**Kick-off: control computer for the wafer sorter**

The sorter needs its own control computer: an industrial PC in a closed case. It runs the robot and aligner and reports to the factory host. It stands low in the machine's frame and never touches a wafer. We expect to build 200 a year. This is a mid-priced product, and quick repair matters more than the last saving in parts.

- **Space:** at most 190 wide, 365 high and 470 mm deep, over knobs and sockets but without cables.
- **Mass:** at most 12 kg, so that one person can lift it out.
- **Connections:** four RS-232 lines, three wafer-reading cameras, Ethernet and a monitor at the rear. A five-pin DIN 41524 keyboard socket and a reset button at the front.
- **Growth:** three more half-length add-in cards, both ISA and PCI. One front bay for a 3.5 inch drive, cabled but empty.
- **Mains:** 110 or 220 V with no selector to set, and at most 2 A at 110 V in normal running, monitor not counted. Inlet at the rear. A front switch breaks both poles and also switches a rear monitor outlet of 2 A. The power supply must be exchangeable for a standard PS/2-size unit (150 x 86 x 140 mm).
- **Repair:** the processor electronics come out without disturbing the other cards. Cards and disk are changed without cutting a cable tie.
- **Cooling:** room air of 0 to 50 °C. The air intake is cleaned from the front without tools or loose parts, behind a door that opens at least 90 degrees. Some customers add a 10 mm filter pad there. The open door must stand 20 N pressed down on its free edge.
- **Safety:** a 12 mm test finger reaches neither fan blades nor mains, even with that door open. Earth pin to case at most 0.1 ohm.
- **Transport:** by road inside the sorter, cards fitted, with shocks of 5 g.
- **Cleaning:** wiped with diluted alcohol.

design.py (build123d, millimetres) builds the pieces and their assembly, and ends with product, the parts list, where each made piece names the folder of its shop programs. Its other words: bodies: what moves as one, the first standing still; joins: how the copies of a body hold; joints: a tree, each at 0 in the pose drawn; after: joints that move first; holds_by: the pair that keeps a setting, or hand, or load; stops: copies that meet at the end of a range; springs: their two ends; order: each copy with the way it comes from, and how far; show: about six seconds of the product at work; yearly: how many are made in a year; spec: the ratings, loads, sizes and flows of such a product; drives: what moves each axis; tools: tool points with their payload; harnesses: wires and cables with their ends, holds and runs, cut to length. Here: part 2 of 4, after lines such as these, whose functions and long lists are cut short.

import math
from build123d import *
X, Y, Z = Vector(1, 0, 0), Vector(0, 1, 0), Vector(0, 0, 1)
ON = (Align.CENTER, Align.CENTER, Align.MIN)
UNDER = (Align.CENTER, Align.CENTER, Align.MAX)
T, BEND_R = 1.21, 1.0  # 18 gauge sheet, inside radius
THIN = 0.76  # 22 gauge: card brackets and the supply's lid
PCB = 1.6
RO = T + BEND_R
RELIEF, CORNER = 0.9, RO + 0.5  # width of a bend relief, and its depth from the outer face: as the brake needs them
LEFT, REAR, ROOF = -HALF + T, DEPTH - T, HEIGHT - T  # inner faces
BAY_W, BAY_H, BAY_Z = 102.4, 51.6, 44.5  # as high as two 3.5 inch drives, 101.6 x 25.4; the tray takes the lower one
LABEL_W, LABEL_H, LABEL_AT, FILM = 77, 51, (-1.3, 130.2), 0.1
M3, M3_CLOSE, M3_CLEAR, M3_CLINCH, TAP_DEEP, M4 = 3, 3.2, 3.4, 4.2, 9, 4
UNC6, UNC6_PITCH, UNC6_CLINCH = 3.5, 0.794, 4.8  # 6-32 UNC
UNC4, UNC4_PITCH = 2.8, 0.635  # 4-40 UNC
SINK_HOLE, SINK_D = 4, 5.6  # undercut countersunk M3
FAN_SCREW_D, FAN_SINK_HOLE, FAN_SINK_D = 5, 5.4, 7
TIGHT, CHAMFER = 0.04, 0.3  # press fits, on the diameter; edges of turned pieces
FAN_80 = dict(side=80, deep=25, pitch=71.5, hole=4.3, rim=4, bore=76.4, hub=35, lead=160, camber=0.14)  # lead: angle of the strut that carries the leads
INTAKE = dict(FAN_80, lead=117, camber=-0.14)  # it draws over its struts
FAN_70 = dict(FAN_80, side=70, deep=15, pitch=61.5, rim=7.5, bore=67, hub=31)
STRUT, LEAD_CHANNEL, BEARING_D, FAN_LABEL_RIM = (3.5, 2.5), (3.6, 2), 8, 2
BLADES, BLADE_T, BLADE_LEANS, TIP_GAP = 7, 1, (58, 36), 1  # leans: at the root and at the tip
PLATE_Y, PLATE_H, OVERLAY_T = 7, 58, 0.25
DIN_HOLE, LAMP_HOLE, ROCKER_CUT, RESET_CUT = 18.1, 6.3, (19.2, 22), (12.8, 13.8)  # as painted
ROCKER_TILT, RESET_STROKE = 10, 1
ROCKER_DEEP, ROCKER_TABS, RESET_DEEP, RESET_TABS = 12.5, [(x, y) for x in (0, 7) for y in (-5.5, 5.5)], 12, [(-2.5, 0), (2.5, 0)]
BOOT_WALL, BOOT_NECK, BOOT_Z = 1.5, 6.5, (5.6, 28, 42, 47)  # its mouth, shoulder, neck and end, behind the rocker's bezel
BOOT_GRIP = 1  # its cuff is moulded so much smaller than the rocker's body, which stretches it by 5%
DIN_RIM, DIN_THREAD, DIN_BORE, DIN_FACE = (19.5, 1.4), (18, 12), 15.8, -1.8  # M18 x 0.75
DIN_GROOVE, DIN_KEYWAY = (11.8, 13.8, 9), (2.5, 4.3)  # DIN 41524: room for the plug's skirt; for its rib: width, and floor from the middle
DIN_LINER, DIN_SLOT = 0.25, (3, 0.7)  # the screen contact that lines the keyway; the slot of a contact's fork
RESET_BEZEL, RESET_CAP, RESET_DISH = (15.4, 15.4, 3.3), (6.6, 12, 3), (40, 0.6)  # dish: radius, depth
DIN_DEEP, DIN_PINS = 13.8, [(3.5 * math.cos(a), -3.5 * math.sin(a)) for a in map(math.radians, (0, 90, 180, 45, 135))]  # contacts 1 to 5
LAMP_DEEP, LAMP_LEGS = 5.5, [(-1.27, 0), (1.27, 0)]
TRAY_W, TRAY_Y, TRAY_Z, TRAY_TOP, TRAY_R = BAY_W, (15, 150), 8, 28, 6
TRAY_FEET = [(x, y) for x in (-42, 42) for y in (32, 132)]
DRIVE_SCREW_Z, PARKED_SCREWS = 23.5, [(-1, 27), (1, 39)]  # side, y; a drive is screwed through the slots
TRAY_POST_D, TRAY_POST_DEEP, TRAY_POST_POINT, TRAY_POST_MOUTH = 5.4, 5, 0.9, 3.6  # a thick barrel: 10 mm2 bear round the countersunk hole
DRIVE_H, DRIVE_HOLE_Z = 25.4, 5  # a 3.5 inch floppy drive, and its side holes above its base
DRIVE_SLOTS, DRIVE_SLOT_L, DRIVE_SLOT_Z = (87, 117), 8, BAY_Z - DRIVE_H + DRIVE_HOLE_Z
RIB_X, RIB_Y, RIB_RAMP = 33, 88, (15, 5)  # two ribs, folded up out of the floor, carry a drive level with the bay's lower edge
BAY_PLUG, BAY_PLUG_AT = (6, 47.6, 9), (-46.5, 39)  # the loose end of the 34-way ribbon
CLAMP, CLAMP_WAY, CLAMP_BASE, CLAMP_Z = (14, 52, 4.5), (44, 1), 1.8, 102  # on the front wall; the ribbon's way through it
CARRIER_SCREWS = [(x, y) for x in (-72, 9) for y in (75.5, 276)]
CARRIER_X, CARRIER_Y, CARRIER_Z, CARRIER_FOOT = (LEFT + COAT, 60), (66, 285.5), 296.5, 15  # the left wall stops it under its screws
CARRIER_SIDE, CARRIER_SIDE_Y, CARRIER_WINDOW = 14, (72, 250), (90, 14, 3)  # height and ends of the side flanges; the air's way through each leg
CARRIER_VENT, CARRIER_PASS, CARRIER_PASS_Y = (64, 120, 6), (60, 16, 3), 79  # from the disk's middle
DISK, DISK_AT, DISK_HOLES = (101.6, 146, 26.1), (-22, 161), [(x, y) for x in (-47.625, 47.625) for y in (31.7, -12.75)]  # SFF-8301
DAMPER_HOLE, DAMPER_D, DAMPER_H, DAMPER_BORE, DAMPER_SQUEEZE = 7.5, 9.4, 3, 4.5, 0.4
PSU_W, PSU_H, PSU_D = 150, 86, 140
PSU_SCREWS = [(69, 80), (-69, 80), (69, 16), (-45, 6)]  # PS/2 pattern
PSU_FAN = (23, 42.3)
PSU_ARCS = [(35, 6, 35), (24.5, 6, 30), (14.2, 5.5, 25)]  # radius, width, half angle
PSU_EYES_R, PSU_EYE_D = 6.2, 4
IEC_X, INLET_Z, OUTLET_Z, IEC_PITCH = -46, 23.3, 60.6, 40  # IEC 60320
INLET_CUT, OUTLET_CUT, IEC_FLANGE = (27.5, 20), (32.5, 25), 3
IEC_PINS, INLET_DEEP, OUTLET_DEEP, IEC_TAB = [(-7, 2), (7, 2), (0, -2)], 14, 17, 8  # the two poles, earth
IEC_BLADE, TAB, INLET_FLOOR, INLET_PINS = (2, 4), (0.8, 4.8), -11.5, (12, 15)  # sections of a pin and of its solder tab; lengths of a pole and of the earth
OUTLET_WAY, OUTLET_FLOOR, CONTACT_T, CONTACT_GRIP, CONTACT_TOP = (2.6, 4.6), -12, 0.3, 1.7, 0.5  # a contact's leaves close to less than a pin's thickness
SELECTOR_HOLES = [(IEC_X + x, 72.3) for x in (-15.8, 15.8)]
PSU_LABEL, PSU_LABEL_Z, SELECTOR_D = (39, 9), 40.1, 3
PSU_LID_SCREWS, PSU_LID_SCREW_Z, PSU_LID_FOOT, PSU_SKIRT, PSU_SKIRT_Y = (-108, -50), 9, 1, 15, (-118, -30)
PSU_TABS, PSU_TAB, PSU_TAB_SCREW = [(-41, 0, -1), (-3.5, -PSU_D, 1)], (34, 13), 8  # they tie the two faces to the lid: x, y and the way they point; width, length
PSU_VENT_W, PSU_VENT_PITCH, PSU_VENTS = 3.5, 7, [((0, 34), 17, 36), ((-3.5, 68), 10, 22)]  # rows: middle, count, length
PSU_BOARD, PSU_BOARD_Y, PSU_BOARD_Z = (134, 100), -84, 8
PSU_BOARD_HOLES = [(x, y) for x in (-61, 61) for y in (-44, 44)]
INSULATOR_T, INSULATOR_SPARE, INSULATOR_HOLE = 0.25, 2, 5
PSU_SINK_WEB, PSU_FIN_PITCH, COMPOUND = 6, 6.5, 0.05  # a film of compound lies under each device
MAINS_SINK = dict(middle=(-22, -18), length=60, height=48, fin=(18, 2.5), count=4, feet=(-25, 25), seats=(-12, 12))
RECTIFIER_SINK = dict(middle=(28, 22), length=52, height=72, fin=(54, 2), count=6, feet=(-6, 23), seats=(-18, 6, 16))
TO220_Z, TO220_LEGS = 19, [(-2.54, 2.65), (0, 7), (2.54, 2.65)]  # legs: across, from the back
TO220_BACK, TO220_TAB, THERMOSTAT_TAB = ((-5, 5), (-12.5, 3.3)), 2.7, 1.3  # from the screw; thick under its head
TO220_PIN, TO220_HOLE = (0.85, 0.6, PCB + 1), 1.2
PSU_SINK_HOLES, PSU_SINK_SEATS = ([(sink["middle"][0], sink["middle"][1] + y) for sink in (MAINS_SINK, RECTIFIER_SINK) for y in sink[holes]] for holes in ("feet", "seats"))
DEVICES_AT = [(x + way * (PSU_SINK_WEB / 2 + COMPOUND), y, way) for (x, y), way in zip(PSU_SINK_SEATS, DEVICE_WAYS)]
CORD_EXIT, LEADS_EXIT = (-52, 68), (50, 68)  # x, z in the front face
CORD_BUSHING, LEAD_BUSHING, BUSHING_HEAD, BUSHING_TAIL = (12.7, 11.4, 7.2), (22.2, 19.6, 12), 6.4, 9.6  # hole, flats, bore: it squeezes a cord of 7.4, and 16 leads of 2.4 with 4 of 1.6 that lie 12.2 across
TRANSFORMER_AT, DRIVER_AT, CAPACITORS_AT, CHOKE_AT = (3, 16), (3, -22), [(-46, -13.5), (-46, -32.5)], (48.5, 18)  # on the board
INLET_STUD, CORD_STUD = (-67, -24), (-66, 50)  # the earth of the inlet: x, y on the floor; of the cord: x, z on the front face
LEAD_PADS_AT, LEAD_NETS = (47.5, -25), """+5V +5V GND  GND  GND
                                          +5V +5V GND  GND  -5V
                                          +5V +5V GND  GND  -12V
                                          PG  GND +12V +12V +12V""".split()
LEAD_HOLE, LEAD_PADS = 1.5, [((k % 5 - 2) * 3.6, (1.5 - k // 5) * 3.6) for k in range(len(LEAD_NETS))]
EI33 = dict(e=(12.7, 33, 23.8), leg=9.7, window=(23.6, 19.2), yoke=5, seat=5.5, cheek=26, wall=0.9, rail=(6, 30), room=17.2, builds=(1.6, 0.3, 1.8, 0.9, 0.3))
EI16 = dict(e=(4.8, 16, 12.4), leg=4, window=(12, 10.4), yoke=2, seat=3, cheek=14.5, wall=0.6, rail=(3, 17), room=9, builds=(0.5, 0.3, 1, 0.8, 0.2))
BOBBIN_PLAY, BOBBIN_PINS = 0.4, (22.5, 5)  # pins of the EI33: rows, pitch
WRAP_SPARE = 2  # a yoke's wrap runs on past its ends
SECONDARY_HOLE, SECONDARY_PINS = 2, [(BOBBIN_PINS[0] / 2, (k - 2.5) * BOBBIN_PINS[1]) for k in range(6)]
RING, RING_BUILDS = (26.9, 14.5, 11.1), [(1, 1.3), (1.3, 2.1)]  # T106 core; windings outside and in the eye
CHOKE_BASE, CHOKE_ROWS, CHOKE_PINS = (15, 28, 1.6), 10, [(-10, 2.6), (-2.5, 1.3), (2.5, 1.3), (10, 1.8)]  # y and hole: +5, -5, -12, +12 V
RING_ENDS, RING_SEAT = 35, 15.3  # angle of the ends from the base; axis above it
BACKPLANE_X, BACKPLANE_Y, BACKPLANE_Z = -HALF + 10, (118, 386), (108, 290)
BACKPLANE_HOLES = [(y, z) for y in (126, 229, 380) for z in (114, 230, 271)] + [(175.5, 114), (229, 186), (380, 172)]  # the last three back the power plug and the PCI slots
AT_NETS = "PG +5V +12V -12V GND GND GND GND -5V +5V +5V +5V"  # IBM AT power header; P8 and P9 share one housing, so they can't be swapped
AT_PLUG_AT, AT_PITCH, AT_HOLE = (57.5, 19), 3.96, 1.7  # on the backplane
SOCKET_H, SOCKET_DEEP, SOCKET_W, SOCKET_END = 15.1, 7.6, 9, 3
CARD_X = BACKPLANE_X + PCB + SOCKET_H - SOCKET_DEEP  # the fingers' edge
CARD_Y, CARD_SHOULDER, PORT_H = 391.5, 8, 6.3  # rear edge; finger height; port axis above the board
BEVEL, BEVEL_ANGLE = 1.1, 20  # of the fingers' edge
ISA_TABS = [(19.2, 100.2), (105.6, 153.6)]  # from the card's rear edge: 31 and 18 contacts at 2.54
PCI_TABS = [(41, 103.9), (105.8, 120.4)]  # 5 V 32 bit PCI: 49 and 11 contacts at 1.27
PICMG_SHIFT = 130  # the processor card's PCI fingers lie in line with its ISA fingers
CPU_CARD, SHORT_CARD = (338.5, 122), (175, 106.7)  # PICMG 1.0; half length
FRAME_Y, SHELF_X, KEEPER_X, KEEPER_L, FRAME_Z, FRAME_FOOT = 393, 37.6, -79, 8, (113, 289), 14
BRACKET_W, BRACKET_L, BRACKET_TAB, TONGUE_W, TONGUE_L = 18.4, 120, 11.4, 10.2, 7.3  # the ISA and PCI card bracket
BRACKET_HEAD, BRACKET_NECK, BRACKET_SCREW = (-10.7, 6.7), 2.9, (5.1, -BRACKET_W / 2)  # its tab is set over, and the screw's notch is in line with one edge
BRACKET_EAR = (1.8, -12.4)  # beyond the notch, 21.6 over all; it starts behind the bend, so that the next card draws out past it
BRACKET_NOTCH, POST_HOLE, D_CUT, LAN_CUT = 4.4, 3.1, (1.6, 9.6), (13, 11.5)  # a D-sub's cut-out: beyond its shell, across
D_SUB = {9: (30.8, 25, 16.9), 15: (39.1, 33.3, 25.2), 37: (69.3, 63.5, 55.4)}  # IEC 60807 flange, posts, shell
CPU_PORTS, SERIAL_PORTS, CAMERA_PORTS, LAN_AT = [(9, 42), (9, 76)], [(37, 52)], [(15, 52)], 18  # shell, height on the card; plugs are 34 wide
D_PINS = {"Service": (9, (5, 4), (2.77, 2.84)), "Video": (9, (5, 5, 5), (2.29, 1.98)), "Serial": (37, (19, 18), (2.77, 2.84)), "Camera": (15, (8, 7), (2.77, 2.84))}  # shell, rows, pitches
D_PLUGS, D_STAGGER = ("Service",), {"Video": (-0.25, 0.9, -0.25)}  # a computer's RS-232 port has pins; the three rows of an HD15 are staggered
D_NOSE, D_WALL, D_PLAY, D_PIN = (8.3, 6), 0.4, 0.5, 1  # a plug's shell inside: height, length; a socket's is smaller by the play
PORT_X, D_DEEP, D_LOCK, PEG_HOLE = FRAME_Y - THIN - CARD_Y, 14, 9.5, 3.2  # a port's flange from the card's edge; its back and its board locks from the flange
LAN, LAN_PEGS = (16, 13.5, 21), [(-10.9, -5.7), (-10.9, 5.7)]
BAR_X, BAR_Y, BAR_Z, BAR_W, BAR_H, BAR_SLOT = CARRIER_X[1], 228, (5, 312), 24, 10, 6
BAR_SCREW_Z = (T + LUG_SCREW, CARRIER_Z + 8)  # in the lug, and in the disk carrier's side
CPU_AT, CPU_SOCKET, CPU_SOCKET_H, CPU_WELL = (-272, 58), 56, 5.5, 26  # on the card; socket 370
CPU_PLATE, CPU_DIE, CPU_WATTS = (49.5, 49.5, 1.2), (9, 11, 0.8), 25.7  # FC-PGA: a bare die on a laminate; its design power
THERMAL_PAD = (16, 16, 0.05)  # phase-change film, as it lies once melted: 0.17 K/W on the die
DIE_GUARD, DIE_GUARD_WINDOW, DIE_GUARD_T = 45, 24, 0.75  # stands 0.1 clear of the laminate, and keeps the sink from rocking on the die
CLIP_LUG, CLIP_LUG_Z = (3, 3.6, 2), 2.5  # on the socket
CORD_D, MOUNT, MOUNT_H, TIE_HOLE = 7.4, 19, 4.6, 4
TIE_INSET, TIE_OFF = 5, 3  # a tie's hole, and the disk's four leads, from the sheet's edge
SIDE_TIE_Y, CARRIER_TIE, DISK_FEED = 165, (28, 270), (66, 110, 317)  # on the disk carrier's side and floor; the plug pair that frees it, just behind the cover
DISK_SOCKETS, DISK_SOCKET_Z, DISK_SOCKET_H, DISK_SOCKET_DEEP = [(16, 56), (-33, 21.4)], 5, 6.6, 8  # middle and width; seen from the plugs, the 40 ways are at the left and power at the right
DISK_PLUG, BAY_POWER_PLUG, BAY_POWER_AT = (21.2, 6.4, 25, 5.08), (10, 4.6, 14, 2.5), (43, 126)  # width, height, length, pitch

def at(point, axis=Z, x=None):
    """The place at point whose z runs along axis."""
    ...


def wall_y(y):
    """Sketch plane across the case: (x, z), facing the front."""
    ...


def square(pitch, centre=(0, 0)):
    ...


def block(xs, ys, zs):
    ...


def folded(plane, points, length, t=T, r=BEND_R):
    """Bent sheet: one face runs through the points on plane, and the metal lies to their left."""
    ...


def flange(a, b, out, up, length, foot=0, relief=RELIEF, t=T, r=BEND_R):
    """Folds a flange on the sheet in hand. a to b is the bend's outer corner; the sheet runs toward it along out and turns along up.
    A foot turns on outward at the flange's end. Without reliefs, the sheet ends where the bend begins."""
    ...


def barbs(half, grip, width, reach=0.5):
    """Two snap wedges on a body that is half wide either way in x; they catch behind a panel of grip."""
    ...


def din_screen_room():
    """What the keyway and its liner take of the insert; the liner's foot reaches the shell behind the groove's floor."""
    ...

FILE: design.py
def make_keyboard_insert():
    """DIN 41524: five contacts over 180 degrees on a 7 circle, the keyway opposite."""
    core, groove, deep = DIN_GROOVE
    with BuildPart() as insert:
        with Locations((0, 0, DIN_FACE)):
            Cylinder(DIN_BORE / 2, DIN_DEEP + DIN_FACE, align=UNDER)
        with BuildSketch(Plane.XY.offset(DIN_FACE)):
            Circle(groove / 2)
            Circle(core / 2, mode=Mode.SUBTRACT)
            with Locations(*DIN_PINS):
                Circle(0.75)
            with Locations(*[Location((x, y), math.degrees(math.atan2(y, x))) for x, y in DIN_PINS]):
                Rectangle(*DIN_SLOT)
        extrude(amount=-deep, mode=Mode.SUBTRACT)
        add(din_screen_room(), mode=Mode.SUBTRACT)
        with Locations((0, 0, -DIN_DEEP)), Locations(*DIN_PINS):
            Cylinder(0.6, 5, align=UNDER)
    return insert.part


def make_keyboard_nut():
    with BuildPart() as nut:
        with BuildSketch():
            RegularPolygon(10.5, 6, major_radius=False)
            Circle(DIN_THREAD[0] / 2, mode=Mode.SUBTRACT)
        extrude(amount=2.5)
    return nut.part


def make_rocker_housing():
    cut_l, cut_w = ROCKER_CUT
    with BuildPart() as housing:
        with BuildSketch():
            RectangleRounded(21, 24, 1)
        extrude(amount=2)
        chamfer(housing.faces().sort_by(Axis.Z)[-1].edges(), 0.5)
        Box(cut_l - 0.1, cut_w - 0.1, ROCKER_DEEP, align=UNDER)
        add(barbs(cut_l / 2, T + OVERLAY_T, 10))
        with Locations((0, 0, -4.6)):
            Box(15.4, 18.8, 10, align=ON, mode=Mode.SUBTRACT)
        with Locations(at((0, 0, 1), Y)):
            Cylinder(0.65, 21, mode=Mode.SUBTRACT)
        with Locations((0, 0, -ROCKER_DEEP)), Locations(*ROCKER_TABS):
            Box(0.8, 4.8, 7.5, align=UNDER)
    return housing.part


def make_rocker():
    """Level, about its pivot."""
    r, top = 7.5, 2.3
    with BuildPart() as rocker:
        with BuildSketch(Plane.XZ):
            rise = top + r * math.tan(math.radians(ROCKER_TILT))
            Circle(r)
            Polygon((0, top), (-r, rise), (-r, -2), (r, -2), (r, rise), align=None, mode=Mode.INTERSECT)
        extrude(amount=9.25, both=True)
        with Locations(at((0, 0, 0), Y)):
            Cylinder(0.6, 20.9)
    return rocker.part


def make_rocker_boot():
    """Stretched over the rocker's body, it shuts in the four mains tabs; its neck closes on their sleeve"""
    mouth, shoulder, neck, end = BOOT_Z
    with BuildPart() as boot:
        for wall, mode in ((BOOT_WALL, Mode.ADD), (0, Mode.SUBTRACT)):
            section = [cut - 0.1 + 2 * wall for cut in ROCKER_CUT]
            with BuildSketch(Plane.XY.offset(-shoulder)):
                Rectangle(*section)
            with BuildSketch(Plane.XY.offset(-neck)):
                Rectangle(BOOT_NECK + 2 * wall + 0.5, BOOT_NECK + 2 * wall + 0.5)
            loft(mode=mode)
            with Locations((0, 0, -mouth)):
                Box(*section, shoulder - mouth, align=UNDER, mode=mode)
        with BuildSketch(Plane.XY.offset(-mouth)):
            Rectangle(*section)
            Rectangle(*(side - BOOT_GRIP for side in section), mode=Mode.SUBTRACT)
        extrude(amount=mouth - ROCKER_DEEP)
        with Locations((0, 0, -neck)):
            Box(BOOT_NECK + 2 * BOOT_WALL + 0.5, BOOT_NECK + 2 * BOOT_WALL + 0.5, BOOT_WALL, align=UNDER)
            Cylinder(BOOT_NECK / 2 + BOOT_WALL, end - neck, align=UNDER)
            Hole(BOOT_NECK / 2)
    return boot.part


def make_lamp_holder():
    """Its four fingers catch behind the plate, and behind the lamp's flange."""
    with BuildPart() as holder:
        with BuildSketch(Plane.XZ):
            body, grip, back = LAMP_HOLE / 2, T + OVERLAY_T, -LAMP_DEEP
            Polygon((2.5, back + 1), (2.9, back + 1), (2.9, back), (2.55, back), (2.9, back - 0.7), (body, back - 0.7), (body + 0.45, -grip), (body, -grip), (body, 0),
                    (3.9, 0), (3.6, 1.2), (2.5, 1.2), align=None)
        revolve(axis=Axis.Z)
        with PolarLocations(0, 2, 45, 180):
            Box(2 * LAMP_HOLE, 1, 2 * LAMP_DEEP, align=UNDER, mode=Mode.SUBTRACT)
    return holder.part


def make_lamp():
    """LED 5."""
    with BuildPart() as lamp:
        Cylinder(2.5, 8.6, align=ON)
        fillet(lamp.edges().sort_by(Axis.Z)[-1], 2.4)
        Cylinder(2.9, 1, align=ON)
        with Locations(*LAMP_LEGS):
            Box(0.5, 0.5, 4, align=UNDER)
    return lamp.part


def dish(lowest):
    """Hollows the piece in hand for a fingertip."""
    with Locations(at((0, 0, lowest + RESET_DISH[0]), X)):
        Cylinder(RESET_DISH[0], RESET_BEZEL[0], mode=Mode.SUBTRACT)


def make_reset_housing():
    with BuildPart() as housing:
        Box(*RESET_BEZEL, align=ON)
        dish(RESET_BEZEL[2] - RESET_DISH[1])
        Box(RESET_CUT[0] - 0.1, RESET_CUT[1] - 0.1, RESET_DEEP, align=UNDER)
        add(barbs(RESET_CUT[0] / 2, T + OVERLAY_T, 6))
        Box(RESET_CAP[0] + 0.2, RESET_CAP[1] + 0.2, RESET_BEZEL[2], align=ON, mode=Mode.SUBTRACT)
        Box(8.2, 6.2, RESET_STROKE + 1, align=ON, mode=Mode.SUBTRACT)  # room for the cap's catches
        with Locations((0, 0, -RESET_DEEP)), Locations(*RESET_TABS):
            Box(0.5, 2.8, 5, align=UNDER)
    return housing.part


def make_reset_cap():
    with BuildPart() as cap:
        Box(*RESET_CAP, align=ON)
        dish(RESET_CAP[2] - RESET_DISH[1] / 2)
        Box(8, 6, 1, align=ON)
    return cap.part


# ======== Fans: the face with the struts is z = 0
def fan_frame(side, deep, pitch, hole, rim, bore, hub, lead, **_):
    span = (bore - hub) / 2 + 1.5
    with BuildPart() as frame:
        with BuildSketch(Plane.XY, Plane.XY.offset(deep - rim)):
            RectangleRounded(side, side, 4)
        extrude(amount=rim)
        Cylinder(side / 2 - 0.2, deep, align=ON)
        Hole(bore / 2)
        Cylinder(hub / 2, STRUT[1], align=ON)
        with PolarLocations((bore + hub) / 4, 4, lead):
            Box(span, *STRUT, align=ON)
        with PolarLocations(hub / 2 - 1, 1, lead):  # one strut is a channel for the leads
            Box(span, LEAD_CHANNEL[0] + 2, STRUT[1], align=(Align.MIN, *ON[1:]))
            Box(side / 2, *LEAD_CHANNEL, align=(Align.MIN, *ON[1:]), mode=Mode.SUBTRACT)
        Cylinder(BEARING_D / 2, deep - 3, align=ON)
        Cylinder(hub / 2 - FAN_LABEL_RIM + 0.2, 2 * FILM, align=ON, mode=Mode.SUBTRACT)
        with Locations(*square(pitch)):
            Hole(hole / 2)
    return frame.part


def fan_rotor(deep, bore, hub, camber, **_):
    low, high, tip = STRUT[1] + 0.8, deep - 0.5, bore / 2 - TIP_GAP
    with BuildPart() as blade:
        for radius, lean in zip((hub / 2 - 3, tip + 2), BLADE_LEANS):
            c, s = math.cos(math.radians(lean)), math.sin(math.radians(lean))
            half = (high - low - 1.5) / s / 2 * 0.9
            with BuildSketch(Plane((radius, 0, (low + high) / 2), (0, c, s), (1, 0, 0))):
                with BuildLine():
                    ThreePointArc((-half, 0), (0, half * camber + math.copysign(BLADE_T, camber)), (half, 0))
                    ThreePointArc((half, 0), (0, half * camber), (-half, 0))
                make_face()
        loft()
        Cylinder(tip, high, rotation=(0, 0, 180), align=ON, mode=Mode.INTERSECT)
    with BuildPart() as rotor:
        with Locations((0, 0, low)):
            Cylinder(hub / 2, high - low, align=ON)
        fillet(rotor.edges().sort_by(Axis.Z)[-1], 0.6)
        with PolarLocations(0, BLADES):
            add(blade.part)
        Cylinder(BEARING_D / 2 + 0.03, deep - 3, align=ON, mode=Mode.SUBTRACT)
    return rotor.part


def make_fan_label():
    """Seals the bearing."""
    with BuildPart() as label:
        Cylinder(FAN_80["hub"] / 2 - FAN_LABEL_RIM, FILM, align=ON)
    return label.part


def make_intake_frame():
    return fan_frame(**INTAKE)


def make_intake_rotor():
    return fan_rotor(**INTAKE)


def make_fan_frame():
    return fan_frame(**FAN_80)


def make_fan_rotor():
    return fan_rotor(**FAN_80)


def make_cooler_frame():
    return fan_frame(**FAN_70)


def make_cooler_rotor():
    return fan_rotor(**FAN_70)


# ======== Drives
def make_drive_tray():
    x, base = TRAY_W / 2 + T, BAY_Z - DRIVE_H
    with BuildPart() as tray:
        add(folded(wall_y(TRAY_Y[1]), [(-x, TRAY_TOP), (-x, TRAY_Z), (x, TRAY_Z), (x, TRAY_TOP)], TRAY_Y[1] - TRAY_Y[0]))
        fillet(tray.edges().filter_by(Axis.X).group_by(Axis.Z)[-1], TRAY_R)
        add(block((-RIB_X - RO, RIB_X + RO), (RIB_Y - RELIEF, TRAY_Y[1]), (TRAY_Z, TRAY_Z + T)), mode=Mode.SUBTRACT)
        for side in (-1, 1):
            flange(*[(side * RIB_X, y, TRAY_Z) for y in (RIB_Y, TRAY_Y[1])], X * -side, Z, base - TRAY_Z)
        with BuildSketch(Plane.YZ):
            Polygon((RIB_Y, base), (RIB_Y, base - RIB_RAMP[1]), (RIB_Y + RIB_RAMP[0], base), align=None)
        extrude(amount=RIB_X + RO, both=True, mode=Mode.SUBTRACT)
        with Locations(*[(x, y, TRAY_Z) for x, y in TRAY_FEET]):
            Hole(TRAY_POST_D / 2)
        with Locations(*[at((side * (TRAY_W / 2 + T), y, DRIVE_SCREW_Z), X * side) for side, y in PARKED_SCREWS]):
            Hole(M3_CLINCH / 2, 2 * T)
        with BuildSketch(Plane.YZ):
            with Locations(*[(y, DRIVE_SLOT_Z) for y in DRIVE_SLOTS]):
                SlotOverall(DRIVE_SLOT_L, M3_CLEAR)
        extrude(amount=TRAY_W, both=True, mode=Mode.SUBTRACT)
    return tray.part


def make_bay_plug():
    """IDC 34, lying on its mating face."""
    with BuildPart() as plug:
        Box(*BAY_PLUG, align=ON)
        with BuildSketch():
            with GridLocations(2.54, 2.54, 2, 17):
                Rectangle(0.9, 0.9)
        extrude(amount=6, mode=Mode.SUBTRACT)
    return plug.part


def make_disk_carrier():
    """Slides in over the cards on two rails, and four screws draw it up; its right side takes the hold-down bar"""
    (left, right), (front, rear), top = CARRIER_X, CARRIER_Y, ROOF - T
    with BuildPart() as carrier:
        add(folded(Plane.YZ.offset(left + CORNER), [(front + CARRIER_FOOT, top), (front, top), (front, CARRIER_Z), (rear, CARRIER_Z), (rear, top), (rear - CARRIER_FOOT, top)],
                   right - left - 2 * CORNER))
        add(block((left + RO, right - RO), CARRIER_SIDE_Y, (CARRIER_Z, CARRIER_Z + T)))
        for x, out in ((left, -X), (right, X)):
            flange(*[(x, y, CARRIER_Z) for y in CARRIER_SIDE_Y], out, Z, CARRIER_SIDE, relief=0)
        with BuildSketch(wall_y(front + T), wall_y(rear)):
            with Locations((DISK_AT[0], (CARRIER_Z + ROOF) / 2)):
                RectangleRounded(*CARRIER_WINDOW)
        extrude(amount=T, mode=Mode.SUBTRACT)
        with Locations(at((right, BAR_Y, BAR_SCREW_Z[1]), X)):
            Hole(M3_CLINCH / 2, 2 * T)
        with Locations(at((right, SIDE_TIE_Y, CARRIER_Z + CARRIER_SIDE - TIE_INSET), X)):
            Hole(TIE_HOLE / 2, 2 * T)
        with Locations(*[(x, y, top) for x, y in CARRIER_SCREWS]):
            Hole(M3_CLINCH / 2, 2 * T)
        with BuildSketch(Plane.XY.offset(CARRIER_Z)):
            with Locations(DISK_AT):
                RectangleRounded(*CARRIER_VENT)  # air to the disk's board
                with Locations(*DISK_HOLES):
                    Circle(DAMPER_HOLE / 2)
                with Locations((DISK_SOCKETS[0][0], CARRIER_PASS_Y)):  # the ribbon's plug passes
                    RectangleRounded(*CARRIER_PASS)
            with Locations(CARRIER_TIE), GridLocations(0, 2 * TIE_HOLE, 1, 2):
                Circle(TIE_HOLE / 2)
        extrude(amount=T, mode=Mode.SUBTRACT)
    return carrier.part


def make_disk():
    """3.5 inch IDE disk, plugs at +y"""
    w, l, h = DISK
    with BuildPart() as disk:
        with BuildSketch():
            RectangleRounded(w, l, 3)
        extrude(amount=h - 1)
        with BuildSketch(Plane.XY.offset(h - 1)):  # lid over the platters and the arm
            with Locations((0, -22)):
                Circle(47)
            with Locations((0, 25)):
                RectangleRounded(80, 84, 8)
        extrude(amount=1)
        add(block((-44, 44), (-l / 2 + 6, 10), (0, 3)), mode=Mode.SUBTRACT)
        with Locations((0, -22, 0.5)):
            Cylinder(16, 3, align=ON)  # spindle motor
        for x, width in DISK_SOCKETS:
            with Locations((x, l / 2, DISK_SOCKET_Z)):
                Box(width, 2 * DISK_SOCKET_DEEP, DISK_SOCKET_H, mode=Mode.SUBTRACT)
        with Locations(*[at((x, y, 0), -Z) for x, y in DISK_HOLES]):
            Hole(UNC6 / 2, 6)
    return disk.part


def power_plug(width, height, length, pitch):
    """A four-way crimp housing standing on its mating face; two cut corners key it."""
    with BuildPart() as plug:
        Box(width, height, length, align=ON)
        chamfer(plug.edges().filter_by(Axis.Z).group_by(Axis.Y)[-1], height / 5)
        with GridLocations(pitch, 0, 4, 1):
            Hole(pitch * 0.35)
    return plug.part


def make_disk_plug():
    return power_plug(*DISK_PLUG)


def make_bay_power_plug():
    return power_plug(*BAY_POWER_PLUG)


def make_tie_mount():
    with BuildPart() as mount:
        with BuildSketch():
            RectangleRounded(MOUNT, MOUNT, 1.5)
        extrude(amount=1.6)
        Box(MOUNT / 2, MOUNT / 2, MOUNT_H, align=ON)
        with Locations((0, 0, 1.6)), PolarLocations(0, 2, 0, 180):
            Box(MOUNT, 4, 1.6, align=ON, mode=Mode.SUBTRACT)
    return mount.part


def make_ribbon_clamp():
    """Shut on its ribbon, which runs along x; the arm is hinged at -y and latched at +y."""
    (width, length, height), (span, gap) = CLAMP, CLAMP_WAY
    with BuildPart() as clamp:
        with BuildSketch():
            RectangleRounded(width, length, 1.5)
        extrude(amount=CLAMP_BASE)
        Box(width / 2, length, height, align=ON)
        fillet(clamp.edges().filter_by(Axis.X).group_by(Axis.Z)[-1], 1.5)
        with Locations((0, 0, CLAMP_BASE)):
            Box(width, span, gap, align=ON, mode=Mode.SUBTRACT)
    return clamp.part


def make_damper():
    """At its free height; the sheet lies from z = 0 to T."""
    free = DAMPER_H + DAMPER_SQUEEZE
    with BuildPart() as ring:
        with Locations((0, 0, -free), (0, 0, T)):
            Cylinder(DAMPER_D / 2, free, align=ON)
        Cylinder(DAMPER_HOLE / 2, T, align=ON)
        rims = ring.edges().filter_by(GeomType.CIRCLE).sort_by(Axis.Z)
        fillet([rims[0], rims[-1]], 0.8)
        Hole(DAMPER_BORE / 2)
    return ring.part


# ======== Supply
def flatted(d, flats):
    with BuildSketch() as shape:
        Circle(d / 2)
        Rectangle(d + 1, flats, mode=Mode.INTERSECT)
    return shape.sketch


def make_supply_base():
    """Rear face, floor and front face; the lid covers the sides and the top, and is screwed to all three."""
    half, top = PSU_W / 2 - THIN, PSU_H - THIN
    with BuildPart() as base:
        add(folded(Plane.YZ.offset(-half), [(-PSU_D, top), (-PSU_D, 0), (0, 0), (0, top)], 2 * half))
        chamfer(base.edges().filter_by(Axis.Y).group_by(Axis.Z)[-1], 1)
        for side in (-1, 1):
            flange(*[(side * half, y, 0) for y in PSU_SKIRT_Y], X * side, Z, PSU_SKIRT)
        for x, y, way in PSU_TABS:
            flange(*[(x + side * PSU_TAB[0] / 2, y, top) for side in (-1, 1)], Z, Y * way, PSU_TAB[1])
        with BuildSketch(wall_y(0)):
            with Locations(PSU_FAN):
                with PolarLocations(PSU_EYES_R, 4):
                    Circle(PSU_EYE_D / 2)
            for radius, width, angle in PSU_ARCS:
                for k in range(4):
                    SlotArc(Edge.make_circle(radius, Plane(PSU_FAN), 90 * k - angle, 90 * k + angle), width)
            for z, cut in ((INLET_Z, INLET_CUT), (OUTLET_Z, OUTLET_CUT)):
                with Locations((IEC_X, z)):
                    RectangleRounded(*cut, 2)
                    with GridLocations(IEC_PITCH, 0, 2, 1):
                        Circle(M3_CLINCH / 2)
            with Locations(*SELECTOR_HOLES):
                Circle(SELECTOR_D / 2)
            with Locations(*PSU_SCREWS):
                Circle(UNC6_CLINCH / 2)
        extrude(amount=T, mode=Mode.SUBTRACT)
        with Locations(*[at((x, 0, z), Y) for x, z in square(FAN_80["pitch"], PSU_FAN)]):
            CounterSinkHole(FAN_SINK_HOLE / 2, FAN_SINK_D / 2, T + 0.1, 90)
        with BuildSketch(wall_y(T - PSU_D)):  # air inlet and cable exits
            for middle, count, length in PSU_VENTS:
                with Locations(middle), GridLocations(PSU_VENT_PITCH, 0, count, 1):
                    SlotOverall(length, PSU_VENT_W, rotation=90)
            add([Pos(CORD_EXIT) * flatted(*CORD_BUSHING[:2]), Pos(LEADS_EXIT) * flatted(*LEAD_BUSHING[:2])])
            with Locations(LEADS_EXIT):  # the leads come with their plugs on, and drop in through this throat
                Rectangle(PSU_VENT_W, PSU_H - LEADS_EXIT[1], align=(Align.CENTER, Align.MIN))
        extrude(amount=T, mode=Mode.SUBTRACT)
        with Locations(*[(x, PSU_BOARD_Y + y, T) for x, y in PSU_BOARD_HOLES], *[at((side * half, y, PSU_LID_SCREW_Z), X * side) for side in (-1, 1) for y in PSU_LID_SCREWS]):
            Hole(M3_CLINCH / 2, 2 * T)
        with Locations(*[(x, y + way * PSU_TAB_SCREW, top) for x, y, way in PSU_TABS]):
            Hole(M3_CLINCH / 2, 2 * T)
        with Locations(at((*INLET_STUD, T)), at((CORD_STUD[0], -PSU_D, CORD_STUD[1]), Y)):
            Hole(M4 / 2, 2 * T)
    return base.part


def make_supply_lid():
    half = PSU_W / 2
    with BuildPart() as lid:
        add(folded(wall_y(0), [(half, PSU_LID_FOOT), (half, PSU_H), (-half, PSU_H), (-half, PSU_LID_FOOT)], PSU_D, THIN))
        with Locations(*[at((0, y, PSU_LID_SCREW_Z), X) for y in PSU_LID_SCREWS], *[(x, y + way * PSU_TAB_SCREW, PSU_H) for x, y, way in PSU_TABS]):
            Hole(M3_CLEAR / 2)
    return lid.part


def make_supply_label():
    with BuildPart() as label:
        Box(*PSU_LABEL, FILM, align=ON)
    return label.part


def iec_face(width, height, corner):
    """The six-sided outline of an appliance coupler, its earth side at -y."""
    w, h = width / 2, height / 2
    with BuildSketch() as face:
        Polygon((-w, h), (-w, corner - h), (corner - w, -h), (w - corner, -h), (w, corner - h), (w, h), align=None)
        fillet(face.vertices(), 1.5)
    return face.sketch


def iec_body(shoulder, height, cut, deep):
    """Flange with two screw ears, and a body with a slot for each of three tabs."""
    with BuildPart() as body:
        with BuildSketch():
            w, h, tip = shoulder / 2, height / 2, IEC_PITCH / 2 + 6.5
            Polygon((tip, 0), (w, h), (-w, h), (-tip, 0), (-w, -h), (w, -h), align=None)
            fillet(vertices(), 4.5)
        extrude(amount=IEC_FLANGE)
        with BuildSketch():
            RectangleRounded(cut[0] - 0.4, cut[1] - 0.4, 2.3)
        extrude(amount=-deep)
        with Locations(*[(x, y, -deep) for x, y in IEC_PINS]):
            Box(TAB[0] - TIGHT, TAB[1] - TIGHT, deep, align=ON, mode=Mode.SUBTRACT)
        with Locations((0, 0, IEC_FLANGE)), GridLocations(IEC_PITCH, 0, 2, 1):
            CounterSinkHole(M3_CLEAR / 2, SINK_D / 2, counter_sink_angle=90)
    return body.part


def make_mains_inlet():
    """IEC 60320 C14."""
    with BuildPart() as inlet:
        add(iec_body(30, 22.5, INLET_CUT, INLET_DEEP))
        with BuildSketch():
            RectangleRounded(30.5, 22.5, 3.5)
        extrude(amount=5)
        extrude(Plane.XY.offset(INLET_FLOOR) * iec_face(24.4, 16.4, 5), amount=5 - INLET_FLOOR, mode=Mode.SUBTRACT)
    return inlet.part


def solder_tab(floor, deep):
    with BuildPart() as tab:
        with Locations((0, 0, floor)):
            Box(*TAB, floor + deep + IEC_TAB, align=UNDER)
        with Locations(at((0, 0, TAB[1] / 2 - deep - IEC_TAB), X)):
            Hole(1)
    return tab.part


def inlet_pin(length):
    with BuildPart() as pin:
        with Locations((0, 0, INLET_FLOOR)):
            Box(*IEC_BLADE, length, align=ON)
        chamfer(pin.edges().group_by(Axis.Z)[-1], 0.6)
        add(solder_tab(INLET_FLOOR, INLET_DEEP))
    return pin.part


def make_pole_pin():
    return inlet_pin(INLET_PINS[0])


def make_earth_pin():
    return inlet_pin(INLET_PINS[1])


def make_mains_outlet():
    """IEC 60320 sheet F."""
    with BuildPart() as outlet:
        add(iec_body(26, 30, OUTLET_CUT, OUTLET_DEEP))
        with BuildSketch(Plane.XY.offset(IEC_FLANGE)):
            add(iec_face(30.5, 22.5, 6.5))
            add(iec_face(23, 15.5, 4.5), mode=Mode.SUBTRACT)
        extrude(amount=-OUTLET_DEEP, mode=Mode.SUBTRACT)
        with Locations(*[(x, y, IEC_FLANGE) for x, y in IEC_PINS]):
            Box(*OUTLET_WAY, IEC_FLANGE - OUTLET_FLOOR, align=UNDER, mode=Mode.SUBTRACT)
            Box(3.6, 6, 0.8, align=UNDER, mode=Mode.SUBTRACT)
    return outlet.part


def make_outlet_contact():
    """A fork whose two leaves flare at the mouth."""
    wide, narrow, waist = OUTLET_WAY[0] / 2, CONTACT_GRIP / 2, CONTACT_TOP - 2
    with BuildPart() as fork:
        with BuildSketch(Plane.XZ):
            Polygon((0, OUTLET_FLOOR), (wide, OUTLET_FLOOR), (narrow + CONTACT_T, waist), (wide, CONTACT_TOP), (wide - CONTACT_T, CONTACT_TOP), (narrow, waist),
                    (wide - CONTACT_T, OUTLET_FLOOR + CONTACT_T), (0, OUTLET_FLOOR + CONTACT_T), align=None)
            mirror(about=Plane.YZ)
        extrude(amount=IEC_BLADE[1] / 2, both=True)
        add(solder_tab(OUTLET_FLOOR, OUTLET_DEEP))
    return fork.part

def bushing(hole, flats, bore):
    """Two hinged halves close on the cable and snap into the sheet, whose outer face is z = 0"""
    with BuildPart() as grip:
        Cylinder(hole / 2 - 0.1, T, align=UNDER)
        with Locations((0, 0, -BUSHING_TAIL)):
            Cone(hole / 2 - 0.9, hole / 2 + 0.5, BUSHING_TAIL - T, align=ON)
        Box(2 * hole, flats - 0.2, 3 * BUSHING_TAIL, mode=Mode.INTERSECT)
        extrude(flatted(hole + 3, flats + 2.4), amount=BUSHING_HEAD)
        fillet(grip.faces().sort_by(Axis.Z)[-1].edges(), 0.8)
        Hole(bore / 2)
        Box(2 * hole, 0.3, BUSHING_TAIL, align=UNDER, mode=Mode.SUBTRACT)
        add(block((-hole, 0), (-0.15, 0.15), (0, BUSHING_HEAD)), mode=Mode.SUBTRACT)
    return grip.part


def make_cord_bushing():
    return bushing(*CORD_BUSHING)


def make_lead_bushing():
    return bushing(*LEAD_BUSHING)


def choke_holes():
    with BuildSketch() as holes:
        for y, hole in CHOKE_PINS:
            with Locations((0, y)), GridLocations(CHOKE_ROWS, 0, 2, 1):
                Circle(hole / 2)
    return holes.sketch


def make_supply_board():
    """Mains at -x, low voltage at +x"""
    with BuildPart() as board:
        with BuildSketch():
            RectangleRounded(*PSU_BOARD, 1)
            with Locations(*PSU_BOARD_HOLES, *PSU_SINK_HOLES):
                Circle(M3_CLEAR / 2, mode=Mode.SUBTRACT)
            for middle, pins, hole in ((LEAD_PADS_AT, LEAD_PADS, LEAD_HOLE), (TRANSFORMER_AT, SECONDARY_PINS, SECONDARY_HOLE)):
                with Locations(middle), Locations(*pins):
                    Circle(hole / 2, mode=Mode.SUBTRACT)
            with Locations(*[(x + way * out, y + across) for x, y, way in DEVICES_AT for across, out in TO220_LEGS]):
                Circle(TO220_HOLE / 2, mode=Mode.SUBTRACT)
            add(Pos(CHOKE_AT) * choke_holes(), mode=Mode.SUBTRACT)
        extrude(amount=PCB)
    return board.part


def make_supply_insulator():
    """Lies on the floor under the board's clipped leads"""
    with BuildPart() as film:
        with BuildSketch():
            RectangleRounded(*(side + 2 * INSULATOR_SPARE for side in PSU_BOARD), INSULATOR_SPARE)
            with Locations(*PSU_BOARD_HOLES):
                Circle(INSULATOR_HOLE / 2, mode=Mode.SUBTRACT)
        extrude(amount=INSULATOR_T)
    return film.part


def fin_heights(height, fin, count, **_):
    return [height - fin[1] / 2 - PSU_FIN_PITCH * k for k in reversed(range(count))]


def finned_web(length, height, fin, count, feet, seats, **_):
    """An extruded web with fins at its head; it stands on the board, along the air"""
    with BuildPart() as sink:
        with BuildSketch(Plane.XZ):
            Rectangle(PSU_SINK_WEB, height, align=(Align.CENTER, Align.MIN))
            with Locations(*[(0, z) for z in fin_heights(height, fin, count)]):
                Rectangle(*fin)
        extrude(amount=length / 2, both=True)
        with Locations(*[at((0, y, 0), -Z) for y in feet]):
            Hole(M3 / 2, TAP_DEEP)
        with Locations(*[at((0, y, TO220_Z), X) for y in seats]):
            Hole(M3 / 2)
    return sink.part


def make_supply_sink():
    return finned_web(**MAINS_SINK)


def make_rectifier_sink():
    """Its fins spread over transformer and choke, before the fan."""
    return finned_web(**RECTIFIER_SINK)


def to220(tab):
    """A TO-220 case with its two outer legs: its back is z = 0, its hole the origin, the legs point to -y"""
    across, (low, _) = TO220_BACK
    with BuildPart() as case:
        add(block(*TO220_BACK, (0, tab)))
        add(block(across, (low, -3.5), (0, 4.6)))
        for x, z in TO220_LEGS[::2]:
            add(block((x - 0.65, x + 0.65), (-TO220_Z, low), (z - 0.3, z + 0.3)))
            with Locations(at((x, -TO220_Z, z), -Y)):  # through the board
                Box(*TO220_PIN, align=ON)
        Hole(M3_CLOSE / 2)
    return case.part


def make_power_device():
    """Fully insulated; the middle leg is cranked for creepage"""
    (_, near), (_, far) = TO220_LEGS[:2]
    with BuildPart() as device:
        add(to220(TO220_TAB))
        add(folded(Plane.YZ.offset(-0.65), [(-TO220_Z, far - 0.3), (-15.5, far - 0.3), (-15.5, near - 0.3), (TO220_BACK[1][0], near - 0.3)], 1.3, 0.6, 0.4))
        with Locations(at((0, -TO220_Z, far), -Y)):
            Box(*TO220_PIN, align=ON)
    return device.part


def make_thermostat():
    return to220(THERMOSTAT_TAB)


def make_sink_compound():
    with BuildPart() as film:
        add(block(*TO220_BACK, (-COMPOUND, 0)))
        Hole(M3_CLOSE / 2)
    return film.part


def bobbin_section(build, e, leg, wall, **_):
    """The bobbin's tube with so much wound on it."""
    grown = BOBBIN_PLAY + 2 * (wall + build)
    with BuildSketch() as section:
        RectangleRounded(e[0] + grown, leg + grown, wall + build)
    return section.sketch


def bobbin(e, leg, window, seat, cheek, wall, rail, room, **_):
    """Upright, on two rails that carry its pins; the yoke lies between them."""
    with BuildPart() as former:
        with BuildSketch(Plane.XY.offset(seat), Plane.XY.offset(seat + wall + room)):
            RectangleRounded(cheek, window[0] - BOBBIN_PLAY, 2 * wall)
        extrude(amount=wall)
        extrude(Plane.XY.offset(seat + wall) * bobbin_section(0, e, leg, wall), amount=room)
        with GridLocations(cheek - rail[0], 0, 2, 1):
            Box(*rail, seat + wall, align=ON)
        Box(e[0] + BOBBIN_PLAY, leg + BOBBIN_PLAY, seat + e[2], align=ON, mode=Mode.SUBTRACT)
    return former.part


def e_core(e, leg, window, **_):
    with BuildPart() as core:
        Box(*e, align=ON)
        Box(e[0], *window, align=ON, mode=Mode.SUBTRACT)
        Box(e[0], leg, e[2], align=ON)
    return core.part


def i_core(e, yoke, **_):
    with BuildPart() as core:
        Box(*e[:2], yoke, align=UNDER)
    return core.part


def yoke_wrap(e, yoke, **_):
    """Film round the underside and both flanks of a yoke: it keeps the ferrite from bridging mains and low voltage."""
    x = e[0] / 2 + FILM
    with BuildPart() as wrap:
        add(folded(wall_y(e[1] / 2 + WRAP_SPARE), [(-x, 0), (-x, -yoke - 2 * FILM), (x, -yoke - 2 * FILM), (x, 0)], e[1] + 2 * WRAP_SPARE, FILM, FILM))
    return wrap.part


def coil(size, layer):
    """The room that one layer fills on the bobbin."""
    with BuildPart() as winding:
        with BuildSketch():
            add(bobbin_section(sum(size["builds"][:layer + 1]), **size))
            add(bobbin_section(sum(size["builds"][:layer]), **size), mode=Mode.SUBTRACT)
        extrude(amount=size["room"])
    return winding.part


def make_transformer_bobbin():
    return bobbin(**EI33)


def make_transformer_core():
    return e_core(**EI33)


def make_transformer_yoke():
    return i_core(**EI33)


def make_transformer_wrap():
    return yoke_wrap(**EI33)


def make_primary_winding():
    return coil(EI33, 0)


def make_barrier_tape():
    return coil(EI33, 1)


def make_five_volt_winding():
    return coil(EI33, 2)


def make_twelve_volt_winding():
    return coil(EI33, 3)


def make_outer_tape():
    return coil(EI33, 4)


def make_driver_bobbin():
    return bobbin(**EI16)


def make_driver_core():
    return e_core(**EI16)


def make_driver_yoke():
    return i_core(**EI16)


def make_driver_wrap():
    return yoke_wrap(**EI16)


def make_control_winding():
    return coil(EI16, 0)


def make_driver_barrier():
    return coil(EI16, 1)


def make_base_winding():
    return coil(EI16, 2)


def make_current_winding():
    return coil(EI16, 3)


def make_driver_tape():
    return coil(EI16, 4)


def make_bulk_capacitor():
    with BuildPart() as can:
        Cylinder(9, 36, align=ON)
        fillet(can.edges().sort_by(Axis.Z)[-1], 1)
    return can.part


def ring_section(layers):
    """Section of the choke's core with so many of its windings on it."""
    out, eye = (sum(build[k] for build in RING_BUILDS[:layers]) for k in (0, 1))
    inner, outer = RING[1] / 2 - eye, RING[0] / 2 + out
    with BuildSketch() as section:
        with Locations(((inner + outer) / 2, 0)):
            RectangleRounded(outer - inner, RING[2] + 2 * out, 1 + out)
    return section.sketch


def ring_winding(layer):
    """Its ends come out toward -x, where it is pressed flat on the base."""
    with BuildPart() as winding:
        with BuildSketch(Plane.XZ):
            add(ring_section(layer))
            add(ring_section(layer - 1), mode=Mode.SUBTRACT)
        revolve(axis=Axis.Z)
        split(bisect_by=Plane.YZ.offset(-RING_SEAT))
        with PolarLocations(RING[0] / 2 - 1, 2, 180 - RING_ENDS, 4 * RING_ENDS), Locations(at((0, 0, 0), X)):
            Cylinder(1.5, RING[2], align=ON, mode=Mode.SUBTRACT)
    return winding.part


def make_choke_core():
    with BuildPart() as core:
        revolve(Plane.XZ * ring_section(0), Axis.Z)
    return core.part


def make_inner_choke_winding():
    return ring_winding(1)


def make_outer_choke_winding():
    return ring_winding(2)


def make_choke_base():
    """Its holes hold the ends of the windings in the pattern of their pads."""
    with BuildPart() as base:
        with BuildSketch():
            RectangleRounded(*CHOKE_BASE[:2], 1.5)
            add(choke_holes(), mode=Mode.SUBTRACT)
        extrude(amount=CHOKE_BASE[2])
    return base.part


# ======== Backplane and cards
def make_backplane():
    """x runs rearward and y up, from its front lower corner."""
    with BuildPart() as board:
        with BuildSketch():
            RectangleRounded(BACKPLANE_Y[1] - BACKPLANE_Y[0], BACKPLANE_Z[1] - BACKPLANE_Z[0], 1, align=(Align.MIN, Align.MIN))
            with Locations(*[(y - BACKPLANE_Y[0], z - BACKPLANE_Z[0]) for y, z in BACKPLANE_HOLES]):
                Circle(M3_CLEAR / 2, mode=Mode.SUBTRACT)
            with Locations(AT_PLUG_AT), GridLocations(AT_PITCH, 0, len(AT_NETS.split()), 1):
                Circle(AT_HOLE / 2, mode=Mode.SUBTRACT)
        extrude(amount=PCB)
    return board.part


def edge_socket(tabs):
    """x runs from the card's rear edge; the slot is drawn as the contacts close on the card."""
    with BuildPart() as socket:
        add(block((tabs[0][0] - SOCKET_END, tabs[-1][1] + SOCKET_END), (-SOCKET_W / 2, SOCKET_W / 2), (0, SOCKET_H)))
        for a, b in tabs:
            add(block((a - 0.1, b + 0.1), (-PCB / 2, PCB / 2), (SOCKET_H - SOCKET_DEEP, SOCKET_H)), mode=Mode.SUBTRACT)
        chamfer([e for w in socket.faces().sort_by(Axis.Z)[-1].inner_wires() for e in w.edges()], 0.6)
    return socket.part


def make_isa_socket():
    return edge_socket(ISA_TABS)


def make_pci_socket():
    return edge_socket(PCI_TABS)


def card(size, tabs, way, ports, pegs=()):
    """Parts on +z, fingers at y = 0, rear edge at x = 0; an ISA card runs to -x, a PCI card to +x."""
    with BuildPart() as board:
        with BuildSketch() as outline:
            with Locations((way * size[0] / 2, CARD_SHOULDER)):
                Rectangle(size[0], size[1] - CARD_SHOULDER, align=(Align.CENTER, Align.MIN))
            for a, b in tabs:
                with Locations((way * (a + b) / 2, 0)):
                    Rectangle(b - a, CARD_SHOULDER, align=(Align.CENTER, Align.MIN))
            fillet(outline.vertices(), 0.8)
            with Locations(*[(way * (D_LOCK - PORT_X), y + side * D_SUB[shell][1] / 2) for shell, y in ports for side in (-1, 1)], *pegs):
                Circle(PEG_HOLE / 2, mode=Mode.SUBTRACT)
        extrude(amount=PCB)
        with BuildSketch(Plane.YZ):
            rise = BEVEL * math.tan(math.radians(BEVEL_ANGLE))
            Polygon((0, 0), (BEVEL, 0), (0, rise), align=None)
            Polygon((0, PCB), (0, PCB - rise), (BEVEL, PCB), align=None)
        extrude(amount=size[0], both=True, mode=Mode.SUBTRACT)
    return board.part


def make_processor_card():
    return card(CPU_CARD, ISA_TABS + [(a + PICMG_SHIFT, b + PICMG_SHIFT) for a, b in PCI_TABS], -1, CPU_PORTS, [(PORT_X + x, LAN_AT + y) for x, y in LAN_PEGS])


def make_serial_card():
    return card(SHORT_CARD, ISA_TABS, -1, SERIAL_PORTS)


def make_camera_card():
    return card(SHORT_CARD, PCI_TABS, 1, CAMERA_PORTS)


def d_shape(shell, grown=0):
    """The inside of a plug's shell, grown all round."""
    with BuildSketch() as shape:
        Trapezoid(D_SUB[shell][2] + 1, D_NOSE[0], 80, rotation=180)
        fillet(shape.vertices(), 2.6)
        if grown:
            offset(amount=grown)
    return shape.sketch


def bracket(ports=(), lan=None):
    """A PC card bracket: its origin lies in the inner corner under its tab."""
    low, high = BRACKET_HEAD
    with BuildPart() as strip:
        add(folded(Plane.XY.offset(low), [(-BRACKET_NECK, -THIN), (THIN, -THIN), (THIN, BRACKET_TAB)], high - low, THIN))
        add(block((0, THIN), (BRACKET_EAR[0], BRACKET_TAB), (BRACKET_EAR[1], low)))
        with BuildSketch(wall_y(0)):
            x, w, half, neck = TONGUE_L - BRACKET_L, TONGUE_W / 2, BRACKET_W / 2, -BRACKET_NECK
            Polygon((neck, low), (neck, high), (neck + high - half, half), (x, half), (x, -half), (neck + low + half, -half), align=None)
            Polygon((x, w + 2), (x - 2, w), (1 - BRACKET_L, w), (-BRACKET_L, w - 1), (-BRACKET_L, 1 - w), (1 - BRACKET_L, -w), (x - 2, -w), (x, -w - 2), align=None)
        extrude(amount=THIN)
        with BuildSketch(Plane.YZ):
            SlotCenterPoint((BRACKET_TAB, BRACKET_SCREW[1]), BRACKET_SCREW, BRACKET_NOTCH)
        extrude(amount=THIN, mode=Mode.SUBTRACT)
        for shell, height in ports:
            with BuildSketch(wall_y(0)):
                with Locations((CARD_X + height - SHELF_X, 0)):
                    RectangleRounded(D_SUB[shell][2] + D_CUT[0], D_CUT[1], 2)
                    with GridLocations(D_SUB[shell][1], 0, 2, 1):
                        Circle(POST_HOLE / 2)
            extrude(amount=THIN, mode=Mode.SUBTRACT)
        if lan:
            with Locations((CARD_X + lan - SHELF_X, 0, 0)):
                Box(LAN_CUT[0], 2 * T, LAN_CUT[1], mode=Mode.SUBTRACT)
    return strip.part


def make_slot_blank():
    return bracket()


def make_processor_bracket():
    return bracket(CPU_PORTS, LAN_AT)


def make_serial_bracket():
    return bracket(SERIAL_PORTS)


def make_camera_bracket():
    return bracket(CAMERA_PORTS)


def d_contacts(name):
    """From contact 1 on, seen from the front."""
    _, rows, (pitch, step) = D_PINS[name]
    way = -1 if name in D_PLUGS else 1
    return [(shift + way * ((n - 1) / 2 - k) * pitch, ((len(rows) - 1) / 2 - row) * step) for row, (n, shift) in enumerate(zip(rows, D_STAGGER.get(name, (0, 0)))) for k in range(n)]


def d_mouth(name):
    return d_shape(D_PINS[name][0], 0 if name in D_PLUGS else -D_PLAY / 2 - D_WALL)


def d_sub(name):
    """Screened right-angle D-sub: its flange's front is z = 0, the board lies at -y."""
    width, posts, mouth = D_SUB[D_PINS[name][0]]
    with BuildPart() as body:
        Box(width, 2 * PORT_H, 6, align=UNDER)
        add(block((-width / 2, width / 2), (-PORT_H, 2.5 - PORT_H), (-D_DEEP, 0)))
        add(block((-mouth / 2, mouth / 2), (-PORT_H, 3.5), (-D_DEEP, 0)))
        with BuildSketch():
            offset(d_mouth(name), D_WALL)
            add(d_mouth(name), mode=Mode.SUBTRACT)
            if name in D_PLUGS:
                with Locations(*d_contacts(name)):
                    Circle(D_PIN / 2)
        extrude(amount=D_NOSE[1])
        with GridLocations(posts, 0, 2, 1):
            Hole(UNC4 / 2, 6)
    return body.part


def d_insert(name):
    """The insulator: it fills a socket's shell, and floors a plug's."""
    with BuildPart() as insert:
        with BuildSketch():
            add(d_mouth(name))
            with Locations(*d_contacts(name)):
                Circle(D_PIN / 2 + 0.05, mode=Mode.SUBTRACT)
        extrude(amount=D_WALL if name in D_PLUGS else D_NOSE[1])
    return insert.part


def make_service_port():
    return d_sub("Service")


def make_service_insert():
    return d_insert("Service")


def make_video_port():
    return d_sub("Video")


def make_video_insert():
    return d_insert("Video")


def make_serial_port():
    return d_sub("Serial")


def make_serial_insert():
    return d_insert("Serial")


def make_camera_port():
    return d_sub("Camera")


def make_camera_insert():
    return d_insert("Camera")


def make_network_port():
    """RJ45."""
    with BuildPart() as jack:
        add(block((-LAN[0] / 2, LAN[0] / 2), (-PORT_H, LAN[1] - PORT_H), (-LAN[2], 0)))
        add(block((-5.95, 5.95), (-4.5, 2.4), (-15, 0)), mode=Mode.SUBTRACT)
        add(block((-3.1, 3.1), (0, 5.2), (-15, 0)), mode=Mode.SUBTRACT)
    return jack.part


def pin_field():
    with BuildSketch() as field:  # the 370 pins as one band
        Rectangle(46, 46)
        Rectangle(33, 33, mode=Mode.SUBTRACT)
    return field.sketch


def make_processor_socket():
    with BuildPart() as socket:
        Box(CPU_SOCKET, CPU_SOCKET, CPU_SOCKET_H, align=ON)
        Box(CPU_WELL, CPU_WELL, CPU_SOCKET_H, align=ON, mode=Mode.SUBTRACT)
        extrude(Plane.XY.offset(CPU_SOCKET_H) * pin_field(), amount=-2.5, mode=Mode.SUBTRACT)
        with Locations((0, 0, CLIP_LUG_Z)), GridLocations(CPU_SOCKET + CLIP_LUG[0], 0, 2, 1):
            Box(*CLIP_LUG, align=ON)
        with Locations(at((0, 28.6, 3), X)):  # lever, shut
            Cylinder(1, 54)
    return socket.part


def make_processor():
    with BuildPart() as chip:
        Box(*CPU_PLATE, align=ON)
        with Locations((0, 0, CPU_PLATE[2])):
            Box(*CPU_DIE, align=ON)
        extrude(pin_field(), amount=-2)
    return chip.part


def make_thermal_pad():
    with BuildPart() as film:
        Box(*THERMAL_PAD, align=UNDER)
    return film.part


def make_die_guard():
    with BuildPart() as frame:
        with BuildSketch():
            RectangleRounded(DIE_GUARD, DIE_GUARD, 2)
            RectangleRounded(DIE_GUARD_WINDOW, DIE_GUARD_WINDOW, 2, mode=Mode.SUBTRACT)
        extrude(amount=-DIE_GUARD_T)
    return frame.part
